# 2 mL self-standing screw cap microtube

## Who needs it and why
Laboratory staff store, shake and spin small liquid samples. They need a single-use tube with a screw cap that stands on the bench without a rack.

## Business frame
- 20 million a year.
- A cheap disposable: material and cycle time matter.
- The maker is a plastics firm with moulding, extrusion, blow moulding, thermoforming, a toolroom, clean rooms and automatic assembly. It buys in rubber, metal and printed items.

## Use
- Holds 2 mL, with at least 3 mm from liquid to rim when open.
- The liquid level can be seen from outside.
- Pellets and the last drop gather where a pipette can reach them.
- Capped and empty, it stands at a tilt of 10 degrees.
- The cap comes off in at most 2.5 turns and closes with at most 200 N mm.
- One hand can open it in a rack. The matching rack will be shaped to suit the tube.
- Caps are green.

## Must fit
- Rotor: 11.0 mm holes at 45 degrees. The hole's wall backs the tube sideways and its rim carries the load along the tube; nothing supports the foot.
- Racks: holes of 11.0 to 11.6 mm.
- Freezer box: places 14.2 mm apart; nothing wider than 13.5 mm. Capped height at most 52 mm.

## Loads and environment
- 20,000 x g at 84 mm radius for 15 minutes, with 2 mL at 1.06 g/mL.
- Tight at a pressure difference of 95 kPa, as for air transport of specimens.
- Storage at -80 °C; steam at 121 °C with the cap loose.
- Wiping with 70% ethanol or dilute bleach.
- Empty mass at most 2 g.

---

## What governs the design

The 11.0 mm hole limits the diameter, the 52 mm height limits the length, and 2 mL must fit between them. The hardest load is the rotor. With 1.8 g of tube and cap and 2.12 g of liquid, 3.92 g x 20,000 g x cos 45° gives 544 N along the tube. The hole's wall takes an equal share sideways. Both are upper bounds, since most of the mass sits nearer the rotor's axis than 84 mm.

## Decisions

**1. Barrel and wall: 10.3 mm outside, 0.95 to 1.07 mm thick.**
- The barrel is 10.3 mm under its collar and tapers at 0.25 degrees a side to 10.0 mm at the foot. The bore tapers at 0.5 degrees, from 8.6 mm at the mouth to 7.9 mm above the floor, so the wall is thickest low down.
- The wide foot is there for the tilt. With 0.5 degrees outside too, a 10.2 mm barrel on a 45 mm tube ends in a 9.6 mm foot and tips at about 9.3 degrees. Widened until it stands at 10, that barrel would be 10.9 mm under the collar, which leaves no room for the ribs in an 11.0 mm hole.
- 2 mL then reaches 3.3 mm below the rim of a 44 mm tube.
- A wall of at least 1.2 mm would be stronger in the rotor, but the liquid column grows by about 5.5 mm. Even with only 3 mm from liquid to rim, the empty mass is then about 2.2 g, over the limit.
- In the rotor the barrel's low end lies at a radius of about 82 mm, and the liquid starts at about 56 mm. Its pressure low in the barrel is 1060 x 2.34e6 x (0.082² - 0.056²) / 2 = 4.4 MPa. The hoop stress is 4.4 x 3.95 / 1.07 = 16 MPa, against a yield of about 33 MPa for polypropylene (PP). The thinner cone carries about 4.4 x 3.3 / (0.85 x cos 45°) = 24 MPa, plus bending at its edge.

**2. A conical floor inside a hollow skirt.**
- A flat floor stands well but spreads the last 50 µL into a film 1 mm deep. A cone of 45 degrees half angle with a 2.5 mm tip radius gathers it 2.6 mm deep.
- Filling the space under the cone would make a foot, but one over 4 mm thick at its edge. That would sink and slow the cycle.
- So the barrel's wall runs on as a skirt, 0.75 mm thick at the foot. The floor is 0.85 mm thick and its tip stays 0.5 mm above the bench.

**3. The tube hangs by its own collar.**
- The cap's edge could rest on the rotor instead. The spin load would then pass through the thread and pull the tube's rim away from the seal.
- A collar 12.8 mm across and 3 mm high takes the load directly. Its flat underside bears on the 11.0 mm hole over π/4 x (12.6² - 11.0²) = 29.7 mm², so 544 N gives 18 MPa. The barrel section below it is 27.8 mm² and carries 20 MPa on average.
- At 2 mm high and with a 0.2 mm fillet below, the collar twists so far that the fillet's surface is estimated to just reach yield at full speed. At 3 mm its own section is (3 / 2)³ = 3.4 times as stiff against twisting. The fillet is 0.3 mm, which ends at 10.9 mm across and still clears the hole.

**4. A rubber ring seals on the rim.**
- A PP plug wedged in the bore would save a part. At 1% strain, though, its interference is only 0.09 mm on the diameter, and the scatter of two moulded parts and creep both eat into that.
- An O-ring of 8 x 1 mm, squeezed between the rim and the cap's roof, gives 0.19 mm of elastic travel.
- It sits on a plug of 8.3 mm, which stretches it by 4% and holds it in the cap. The stretched cord is 0.985 mm thick, and the 0.79 mm gap squeezes it by 20%.
- The channel is 1.15 mm wide. The cord fills 0.761 / 0.904 = 84% of it, which leaves room for more squeeze.
- The rim is flat from 8.8 to 10.4 mm across. The plug has 0.15 mm of play a side in the bore, so the ring's crown, at radius 4.64 mm, stays on the flat.

**5. A two-start thread, 11.4 x 1.25 mm, 0.4 mm deep.**
- With 5 mm engaged, a single start of this pitch needs four turns. Two starts give a lead of 2.5 mm and two turns.
- The lead angle is atan(2.5 / (π x 11)) = 4.1 degrees, low enough for friction to hold the cap.
- The ring must be the stop. The cap therefore ends 0.6 mm above the collar, and both threads run on at least 0.6 mm past the engaged length.

**6. Ribs for one-hand opening.**
- Fourteen ribs under the collar, 0.8 mm wide and 0.25 mm proud, fit between the teeth of the matching rack. They measure 10.8 mm across and enter the 11.0 mm hole.
- At 180 N mm each rib carries about 2.5 N. On a flat flank of 0.12 x 5 mm that is 4 MPa.

**7. Materials.**
- Tube and cap are medical PP. Polystyrene softens near 100 °C and would not survive the steam.
- The tube is left natural, so that the level shows. The cap is a see-through green, since an opaque one hides levels above about 1.75 mL.
- The ring is EPDM, for steam, ethanol and dilute bleach.

## Making 20 million a year

- **Tube: injection moulded.** 32 cavities on an assumed 10 s cycle make 11,500 an hour, so a year's need takes about 1,740 hours.
  - The gate is at the cone's tip, where its scar stays inside the skirt.
  - The cavity forms the barrel, ribs and skirt, so all of them taper toward the foot.
  - Two slides form the collar and neck thread.
  - The core forms the bore and the whole sealing rim, so no split line crosses the seal.
- **Cap: injection moulded on an unscrewing core.**
  - The ring's seat is 10.6 mm across, flush with the thread's crests, so the core can screw out in one piece.
  - The 36 grip flutes are open at the top and widen upward, so the cap leaves the cavity straight.
  - The gate sits in a dimple, its bottom 0.35 mm below the top rim.
- **O-ring: bought**, 8 x 1 mm EPDM.

## Putting it together

1. Feed the caps open side up.
2. Push the ring over the plug's lead-in, 7.8 mm at its end, up to the roof. Stretched, it is 10.3 mm outside and clears the 10.6 mm thread crests.
3. Check by camera for missing or twisted rings.
4. Hold the tube by its ribs and screw the cap on to 150 to 180 N mm.
5. Leak-test samples and bag.

## Check against the brief

| Target | Verdict |
|---|---|
| 2 mL, 3 mm to the rim | 3.3 mm as drawn; **not shown with tolerances**, as a bore 0.04 mm narrow uses up the spare; to be measured on moulded tubes, and the bore's core widened if they fall short |
| Visible level | Met up to about 1.55 mL. **Missed in part above:** the collar covers the level even with the cap off, and the cap hides more; the cap's see-through green is to be tried with the level behind the cap and behind the collar, and a clearer PP or paler green chosen if it doesn't show |
| Pellets and last drop gather | Drop: met by the cone; residue to be tested. **Pellets: not shown**, as the cone's flank lies square to the rotor's pull; if they spread there, the cone must be steeper |
| Stands at 10 degrees | **Open:** about 10.1 degrees capped and empty, but a foot 0.1 mm narrower takes the margin; to be checked on moulded tubes, and the foot widened if they tip |
| At most 2.5 turns | Met: 2 |
| At most 200 N mm | Capping is set to 180 at most; the seal at that torque is to be tested |
| One-hand opening | To be tested with the matching rack |
| Green cap | Met |
| 11.0 mm rotor hole; racks to 11.6 mm | Met: 10.8 mm over the ribs, collar 12.8 mm |
| Width 13.5 mm, height 52 mm | Met: 13.1 and 46 mm |
| 20,000 x g | **No margin shown yet** at the collar's fillet and the cone's edge; their stress is still to be worked out and the tube tested at full speed before release |
| 95 kPa | To be tested; it lifts the cap with 6.4 N, against an estimated ring force of 21 to 28 N |
| -80 °C, 121 °C, ethanol, bleach | To be tested. **-80 °C is in doubt:** EPDM turns glassy near -55 °C, so the rubber may have to change. Freezing, 2 mL of water grows by 0.18 mL into 0.2 mL of free space; the pressure must be worked out, or the buyer asked for a smaller fill |
| Mass 2 g | Met: about 1.8 g |
| Cheap | Not costed |

## Trade-offs

- **Narrow foot.** With a 10.0 mm foot and the centre of gravity an estimated 28.1 mm up, the tube tips at atan(5.0 / 28.1) = 10.1 degrees, only 0.1 above the need. The wider barrel and shorter tube also leave ribs just 0.25 mm proud and only about 3.3 mm from liquid to rim, so tilt and level must be checked on moulded tubes.
- **Collar fillet.** The average stress is below yield, but how far the taller collar and larger fillet bring the fillet's surface below it is not worked out yet. The tube is meant for short, single-use runs only, and even these aren't proven. A torn collar would spill the sample in the rotor, so this stress must be worked out, and full tubes spun at full speed, before release.
- **Liquid round the plug.** The gap can hold an estimated 7 µL after shaking, so the tube should be spun down before opening.
- **Over-tightening.** Far too much torque can push the ring out or make the thread jump. If a hand can reach it, the cap needs an earlier hard stop.

design.py (build123d, millimetres) builds the pieces and their assembly, and ends with product, the parts list, where each made piece names the folder of its shop programs. Its other words: bodies: what moves as one, the first standing still; joins: how the copies of a body hold; joints: a tree, each at 0 in the pose drawn; holds_by: the pair that keeps a setting, or hand, or load; stops: copies that meet at the end of a range; order: each copy with the way it comes from, and how far; show: about six seconds of the product at work; comes_out: pulls right out; tube: a soft hose that may be pinched shut; yearly: how many are made in a year; spec: the ratings, loads, sizes and flows of such a product; lead: screwed in along its way.

FILE: design.py
"""2 mL self-standing screw cap microtube: a skirted tube, a ribbed cap and an O-ring."""
from math import cos, radians, sin, tan

from build123d import *


DRAFT = 0.5
SLOPE = tan(radians(DRAFT))
BARREL_SLOPE = SLOPE / 2  # outside of the tube, so that its foot stays wide enough to stand
EDGE_R, FINE_R = 0.2, 0.1

# Thread of neck and cap: right hand, to no standard; its round form is drawn plain
THREAD_D, PITCH, STARTS, THREAD_DEPTH = 11.4, 1.25, 2, 0.4
TURNS = 2  # from first catch to sealed
LEAD = PITCH * STARTS
THREAD_L = TURNS * LEAD

# O-ring, squeezed between the tube's rim and the cap's roof
RING_BORE, RING_CORD, SQUEEZE = 8, 1, 0.21  # squeeze of the free cord, 20% of the stretched one
GLAND = RING_CORD * (1 - SQUEEZE)
SEAT_D = THREAD_D - 2 * THREAD_DEPTH  # flush with the cap's crests, so that the mould's core screws out

# Cap
CAP_D, CAP_TOP_D, CAP_H, CAP_EDGE_R = 13.1, 12.9, 9.6, 0.3
BAND_H = 1.3
FLUTES, FLUTE_R, FLUTE_DEPTH = 36, 0.4, 0.15
DISH_D, DISH_DEPTH = 9, 0.2
DIMPLE_R, DIMPLE_DEPTH = 2.5, 0.15
CAP_GAP = 0.6  # between the sealed cap and the collar, so that the cap ends on its ring
ROOF = 1.2
CAP_MOUTH_D = 11.6  # slips over the neck's thread
PLUG_D, PLUG_H, PLUG_WALL = 8.3, 2, 0.8  # holds the ring by 4% of stretch and centres the cap in the bore
PLUG_LEAD, PLUG_LEAD_H = 0.25, 0.7

# Tube: barrel and ribs suit the 11.0 hole of a standard 1.5 / 2 mL rotor or rack
TUBE_H, BARREL_D = 44, 10.3
COLLAR_D, COLLAR_H, COLLAR_R = 12.8, 3, 0.3  # the fillet below it clears the 11.0 hole
RIBS, RIB_D, RIB_W, RIB_L, RIB_R = 14, 10.8, 0.8, 5.1, 0.15
BORE_D, RIM_D = 8.6, 10.4  # the sealing face lies between them
NECK_LEAD_H = 0.8  # at both ends of the thread
TIP_Z, FLOOR_WALL = 0.5, 0.85  # the gate lies this far up inside the skirt
CONE_ANGLE, TIP_R, CONE_BLEND_R = 45, 2.5, 1.5  # half angle and inside radii
SKIRT_WALL, SKIRT_GAP = 0.75, 0.35  # the gap is at the top, between skirt and cone

CAP_Z = TUBE_H + GLAND + ROOF - CAP_H
RING_Z = TUBE_H + GLAND / 2
COLLAR_TOP = CAP_Z - CAP_GAP
COLLAR_Z = COLLAR_TOP - COLLAR_H
FOOT_R = BARREL_D / 2 - COLLAR_Z * BARREL_SLOPE
FLOOR_Z = TIP_Z + FLOOR_WALL
THREAD_TOP = TUBE_H - NECK_LEAD_H
THREAD_Z = THREAD_TOP - THREAD_L  # where the cap's thread begins when sealed
THREAD_END = THREAD_Z - PITCH / 2  # the neck's runs on, and the cap's up to the ring's seat, so that neither bottoms


def cone_z(r, wall=0):
    """Height of the conical floor at radius r: inside, or outside its wall."""
    angle = radians(CONE_ANGLE)
    return FLOOR_Z + TIP_R - (TIP_R + wall) / sin(angle) + r / tan(angle)


def tip_edge(wall=0):
    """Where the floor's round tip runs into its cone."""
    r = (TIP_R + wall) * cos(radians(CONE_ANGLE))
    return r, cone_z(r, wall)


def corners(sketch, *points):
    return [sketch.vertices().sort_by_distance(point)[0] for point in points]


def make_tube():
    with BuildPart() as tube:
        # Barrel, collar and threaded neck
        with BuildSketch(Plane.XZ) as outside:
            collar = [(BARREL_D / 2, COLLAR_Z), (COLLAR_D / 2, COLLAR_Z), (COLLAR_D / 2, COLLAR_TOP)]
            neck_root = (RIM_D / 2, COLLAR_TOP)
            neck = [(RIM_D / 2, THREAD_END - NECK_LEAD_H), (THREAD_D / 2, THREAD_END), (THREAD_D / 2, THREAD_TOP), (RIM_D / 2, TUBE_H)]
            Polygon((0, 0), (FOOT_R, 0), *collar, neck_root, *neck, (0, TUBE_H), align=None)
            fillet(corners(outside, collar[0]), COLLAR_R)
            fillet(corners(outside, neck_root), EDGE_R)
            fillet(corners(outside, *collar[1:]), FINE_R)
        revolve(axis=Axis.Z)

        # Bore with its conical floor and rounded mouth
        with BuildSketch(Plane.XZ) as bore:
            cone_r = BORE_D / 2 - (TUBE_H - cone_z(BORE_D / 2)) * SLOPE
            cone_top = (cone_r, cone_z(cone_r))
            with BuildLine():
                Polyline((0, FLOOR_Z), (0, TUBE_H), (BORE_D / 2, TUBE_H), cone_top, tip_edge())
                RadiusArc(tip_edge(), (0, FLOOR_Z), TIP_R)
            make_face()
            fillet(corners(bore, cone_top), CONE_BLEND_R)
        revolve(axis=Axis.Z, mode=Mode.SUBTRACT)
        fillet(tube.faces().sort_by(Axis.Z)[-1].inner_wires().edges(), FINE_R)

        # Hollow between skirt and cone
        with BuildSketch(Plane.XZ) as hollow:
            skirt_r, tip = FOOT_R - SKIRT_WALL, (0, TIP_Z)
            top = cone_z(skirt_r - SKIRT_GAP, FLOOR_WALL)
            crotch = [(skirt_r - top * SLOPE, top), (skirt_r - SKIRT_GAP, top)]
            with BuildLine():
                Polyline(tip, (0, 0), (skirt_r, 0), *crotch, tip_edge(FLOOR_WALL))
                RadiusArc(tip_edge(FLOOR_WALL), tip, TIP_R + FLOOR_WALL)
            make_face()
            fillet(corners(hollow, *crotch), EDGE_R)
        revolve(axis=Axis.Z, mode=Mode.SUBTRACT)

        # Ribs that lock the tube in a toothed rack
        with BuildPart(mode=Mode.PRIVATE) as rib:
            with BuildSketch(Plane.XY.offset(COLLAR_Z)):
                with Locations(((RIB_D - RIB_W) / 2, 0)):
                    RectangleRounded(RIB_W, RIB_W, RIB_R)
            extrude(amount=-RIB_L, taper=DRAFT)
            fillet(rib.edges().group_by(Axis.Z)[0], FINE_R)
        with PolarLocations(0, RIBS, start_angle=90):
            add(rib.part)
    return tube.part


def make_cap():
    ceiling, seat_z = CAP_H - ROOF, TUBE_H - CAP_Z
    with BuildPart() as cap:
        # Body with its dished top
        with BuildSketch(Plane.XZ) as outside:
            top_edge = (CAP_TOP_D / 2, CAP_H)
            with BuildLine():
                Polyline((0, CAP_H - DISH_DEPTH), (0, 0), (CAP_D / 2, 0), top_edge, (DISH_D / 2, CAP_H))
                TangentArc((0, CAP_H - DISH_DEPTH), (DISH_D / 2, CAP_H), tangent=(1, 0))
            make_face()
            fillet(corners(outside, top_edge), CAP_EDGE_R)
        revolve(axis=Axis.Z)

        # Mouth, thread, ring channel and hollow plug
        with BuildSketch(Plane.XZ) as inside:
            plug_end, hollow_r = ceiling - PLUG_H, PLUG_D / 2 - PLUG_WALL
            thread = [(THREAD_D / 2, THREAD_Z - CAP_Z), (THREAD_D / 2, seat_z), (SEAT_D / 2, seat_z)]
            channel = [(SEAT_D / 2, ceiling), (PLUG_D / 2, ceiling)]
            plug = [(PLUG_D / 2, plug_end + PLUG_LEAD_H), (PLUG_D / 2 - PLUG_LEAD, plug_end), (hollow_r, plug_end)]
            plug_root = (hollow_r - PLUG_H * SLOPE, ceiling)
            Polygon((0, 0), (CAP_MOUTH_D / 2, 0), *thread, *channel, *plug, plug_root, (0, ceiling), align=None)
            fillet(corners(inside, thread[1], *channel), FINE_R)
            fillet(corners(inside, plug_root), EDGE_R)
        revolve(axis=Axis.Z, mode=Mode.SUBTRACT)

        # Flutes between the grip ribs, above the plain band
        with BuildSketch(Plane.XY.offset(BAND_H)):
            with PolarLocations(CAP_D / 2 + FLUTE_R - FLUTE_DEPTH, FLUTES):
                Circle(FLUTE_R)
        extrude(amount=CAP_H, taper=-DRAFT, mode=Mode.SUBTRACT)

        # Gate dimple
        with Locations((0, 0, CAP_H - DISH_DEPTH - DIMPLE_DEPTH + DIMPLE_R)):
            Sphere(DIMPLE_R, mode=Mode.SUBTRACT)
    return cap.part


def make_o_ring():
    # At its free size; stretched on the plug and squeezed
    with BuildPart() as ring:
        Torus((RING_BORE + RING_CORD) / 2, RING_CORD / 2)
    return ring.part


if __name__ == "__main__":
    assembly = Compound(children=[
        Location((0, 0, 0)) * make_tube(),  # Tube-1
        Location((0, 0, CAP_Z)) * make_cap(),  # Cap-1
        Location((0, 0, RING_Z)) * make_o_ring(),  # O-ring-1
    ])

THREAD = {"d": THREAD_D, "pitch": PITCH, "starts": STARTS, "depth": THREAD_DEPTH}
NECK_THREAD = {**THREAD, "male": True, "from": [0, 0, THREAD_TOP], "to": [0, 0, THREAD_END]}
CAP_THREAD = {**THREAD, "male": False, "from": [0, 0, THREAD_Z - CAP_Z], "to": [0, 0, TUBE_H - CAP_Z]}
OPEN = 360 * TURNS  # the thread lets go
LIFT = 8  # straight up from there, clear of the neck
SEAL = round(360 * RING_CORD * SQUEEZE / LEAD)  # degrees over which the ring is squeezed
CAP_GRIP = [CAP_D / 2, 0, CAP_Z + CAP_H / 2]
TUBE_GRIP = [COLLAR_D / 2, 0, COLLAR_Z + COLLAR_H / 2]
WEIGHT, CAP_WEIGHT = 0.018, 0.004  # N, empty
RUBBING = [["O-ring-1", "Tube-1"], ["Cap-1", "Tube-1"]]

product = {
    "name": "2 mL self-standing screw cap microtube",
    "yearly": 20000000,
    "pieces": {
        "Tube": {"folder": "tube", "material": "PP medical", "finish": "clear", "threads": [NECK_THREAD]},
        "Cap": {"folder": "cap", "material": "PP medical", "finish": "#3f9a48 clear", "threads": [CAP_THREAD]},
        "O-ring": {"bought": f"ORING {RING_BORE}x{RING_CORD}", "material": "rubber EPDM", "finish": "black rubber"},
    },
    "bodies": {"tube": ["Tube-1"], "cap": ["Cap-1", "O-ring-1"]},
    "joins": [["O-ring-1", "Cap-1", "press"]],  # stretched onto the plug
    "joints": [
        {"name": "cap", "type": "screw", "on": "tube", "moves": "cap", "at": [0, 0, TUBE_H], "axis": [0, 0, 1],
         "pitch": LEAD, "range": [0, OPEN], "comes_out": True, "holds_by": ["O-ring-1", "Tube-1"]},
    ],
    "stops": [{"joint": "cap", "at": 0, "between": ["O-ring-1", "Tube-1"]}],
    "order": [
        {"put": ["Tube-1"]},
        {"group": "closure", "steps": [{"put": ["Cap-1"]}, {"put": ["O-ring-1"], "from": [0, 0, -1], "travel": CAP_H}]},
        {"put": ["@closure"], "path": [[0, 0, THREAD_L], [0, 0, CAP_H - THREAD_L]], "lead": LEAD, "at": [0, 0, TUBE_H]},
    ],
    "show": [{"move": {"cap": OPEN}, "seconds": 3}, {"move": {"cap": 0}, "seconds": 3}],
    "spec": {
        "size": [CAP_D, CAP_D, 46], "grams": 1.8,
        "mates": [["Tube-1", "tube 2"]],
        "wetted": ["Tube-1", "Cap-1", "O-ring-1"],
        "meets": ["water", "ethanol", "bleach", "autoclave"],
        "range_c": [-80, 121],  # autoclaved with the cap loose
        "bar": 0.95,
        "rcf": 20000,  # with 2 mL at 1.06 g/mL for 15 minutes, hanging by its collar in a fixed-angle rotor
        "loads": [{"in": "Tube-1", "bar": 0.95}, {"joint": "cap", "newton_metres": 0.18}],  # the torque acts only on the seated cap
        "acts": [
            {"act": "lift", "mate": "bench", "from": 0, "to": 40, "grip": "Tube-1", "at": TUBE_GRIP,
             "curve": [[0, WEIGHT], [40, WEIGHT]], "source": "worked"},
            {"act": "screw cap open", "joint": "cap", "from": 0, "to": OPEN, "grip": "Cap-1", "at": CAP_GRIP, "hold": "Tube-1",
             "by": RUBBING, "curve": [[0, 0], [2, 85], [SEAL / 2, 25], [SEAL, 3], [OPEN, 2]], "source": "half the capping torque"},
            {"act": "take cap off", "mate": "tube neck", "from": 0, "to": LIFT, "grip": "Cap-1", "at": CAP_GRIP, "hold": "Tube-1",
             "curve": [[0, CAP_WEIGHT], [LIFT, CAP_WEIGHT]], "source": "worked"},
            {"act": "put cap on", "mate": "tube neck", "from": LIFT, "to": 0, "grip": "Cap-1", "at": CAP_GRIP, "hold": "Tube-1",
             "curve": [[LIFT, -CAP_WEIGHT], [0, -CAP_WEIGHT]], "source": "worked"},
            {"act": "screw cap close", "joint": "cap", "from": OPEN, "to": 0, "grip": "Cap-1", "at": CAP_GRIP, "hold": "Tube-1",
             "by": RUBBING, "curve": [[OPEN, 2], [SEAL, 3], [SEAL / 2, 50], [0, 165]],
             "source": "worked from the ring's squeeze, up to a maker's capping torque, 150 to 180 N mm"},
            {"act": "tube into hole", "mate": "tube 2 hole", "from": COLLAR_Z, "to": 0, "grip": "Tube-1", "at": TUBE_GRIP,
             "curve": [[COLLAR_Z, -WEIGHT], [0, -WEIGHT]], "source": "worked"},
            {"act": "tube from hole", "mate": "tube 2 hole", "from": 0, "to": COLLAR_Z, "grip": "Tube-1", "at": TUBE_GRIP,
             "curve": [[0, WEIGHT], [COLLAR_Z, WEIGHT]], "source": "worked"},
        ],
    },
}
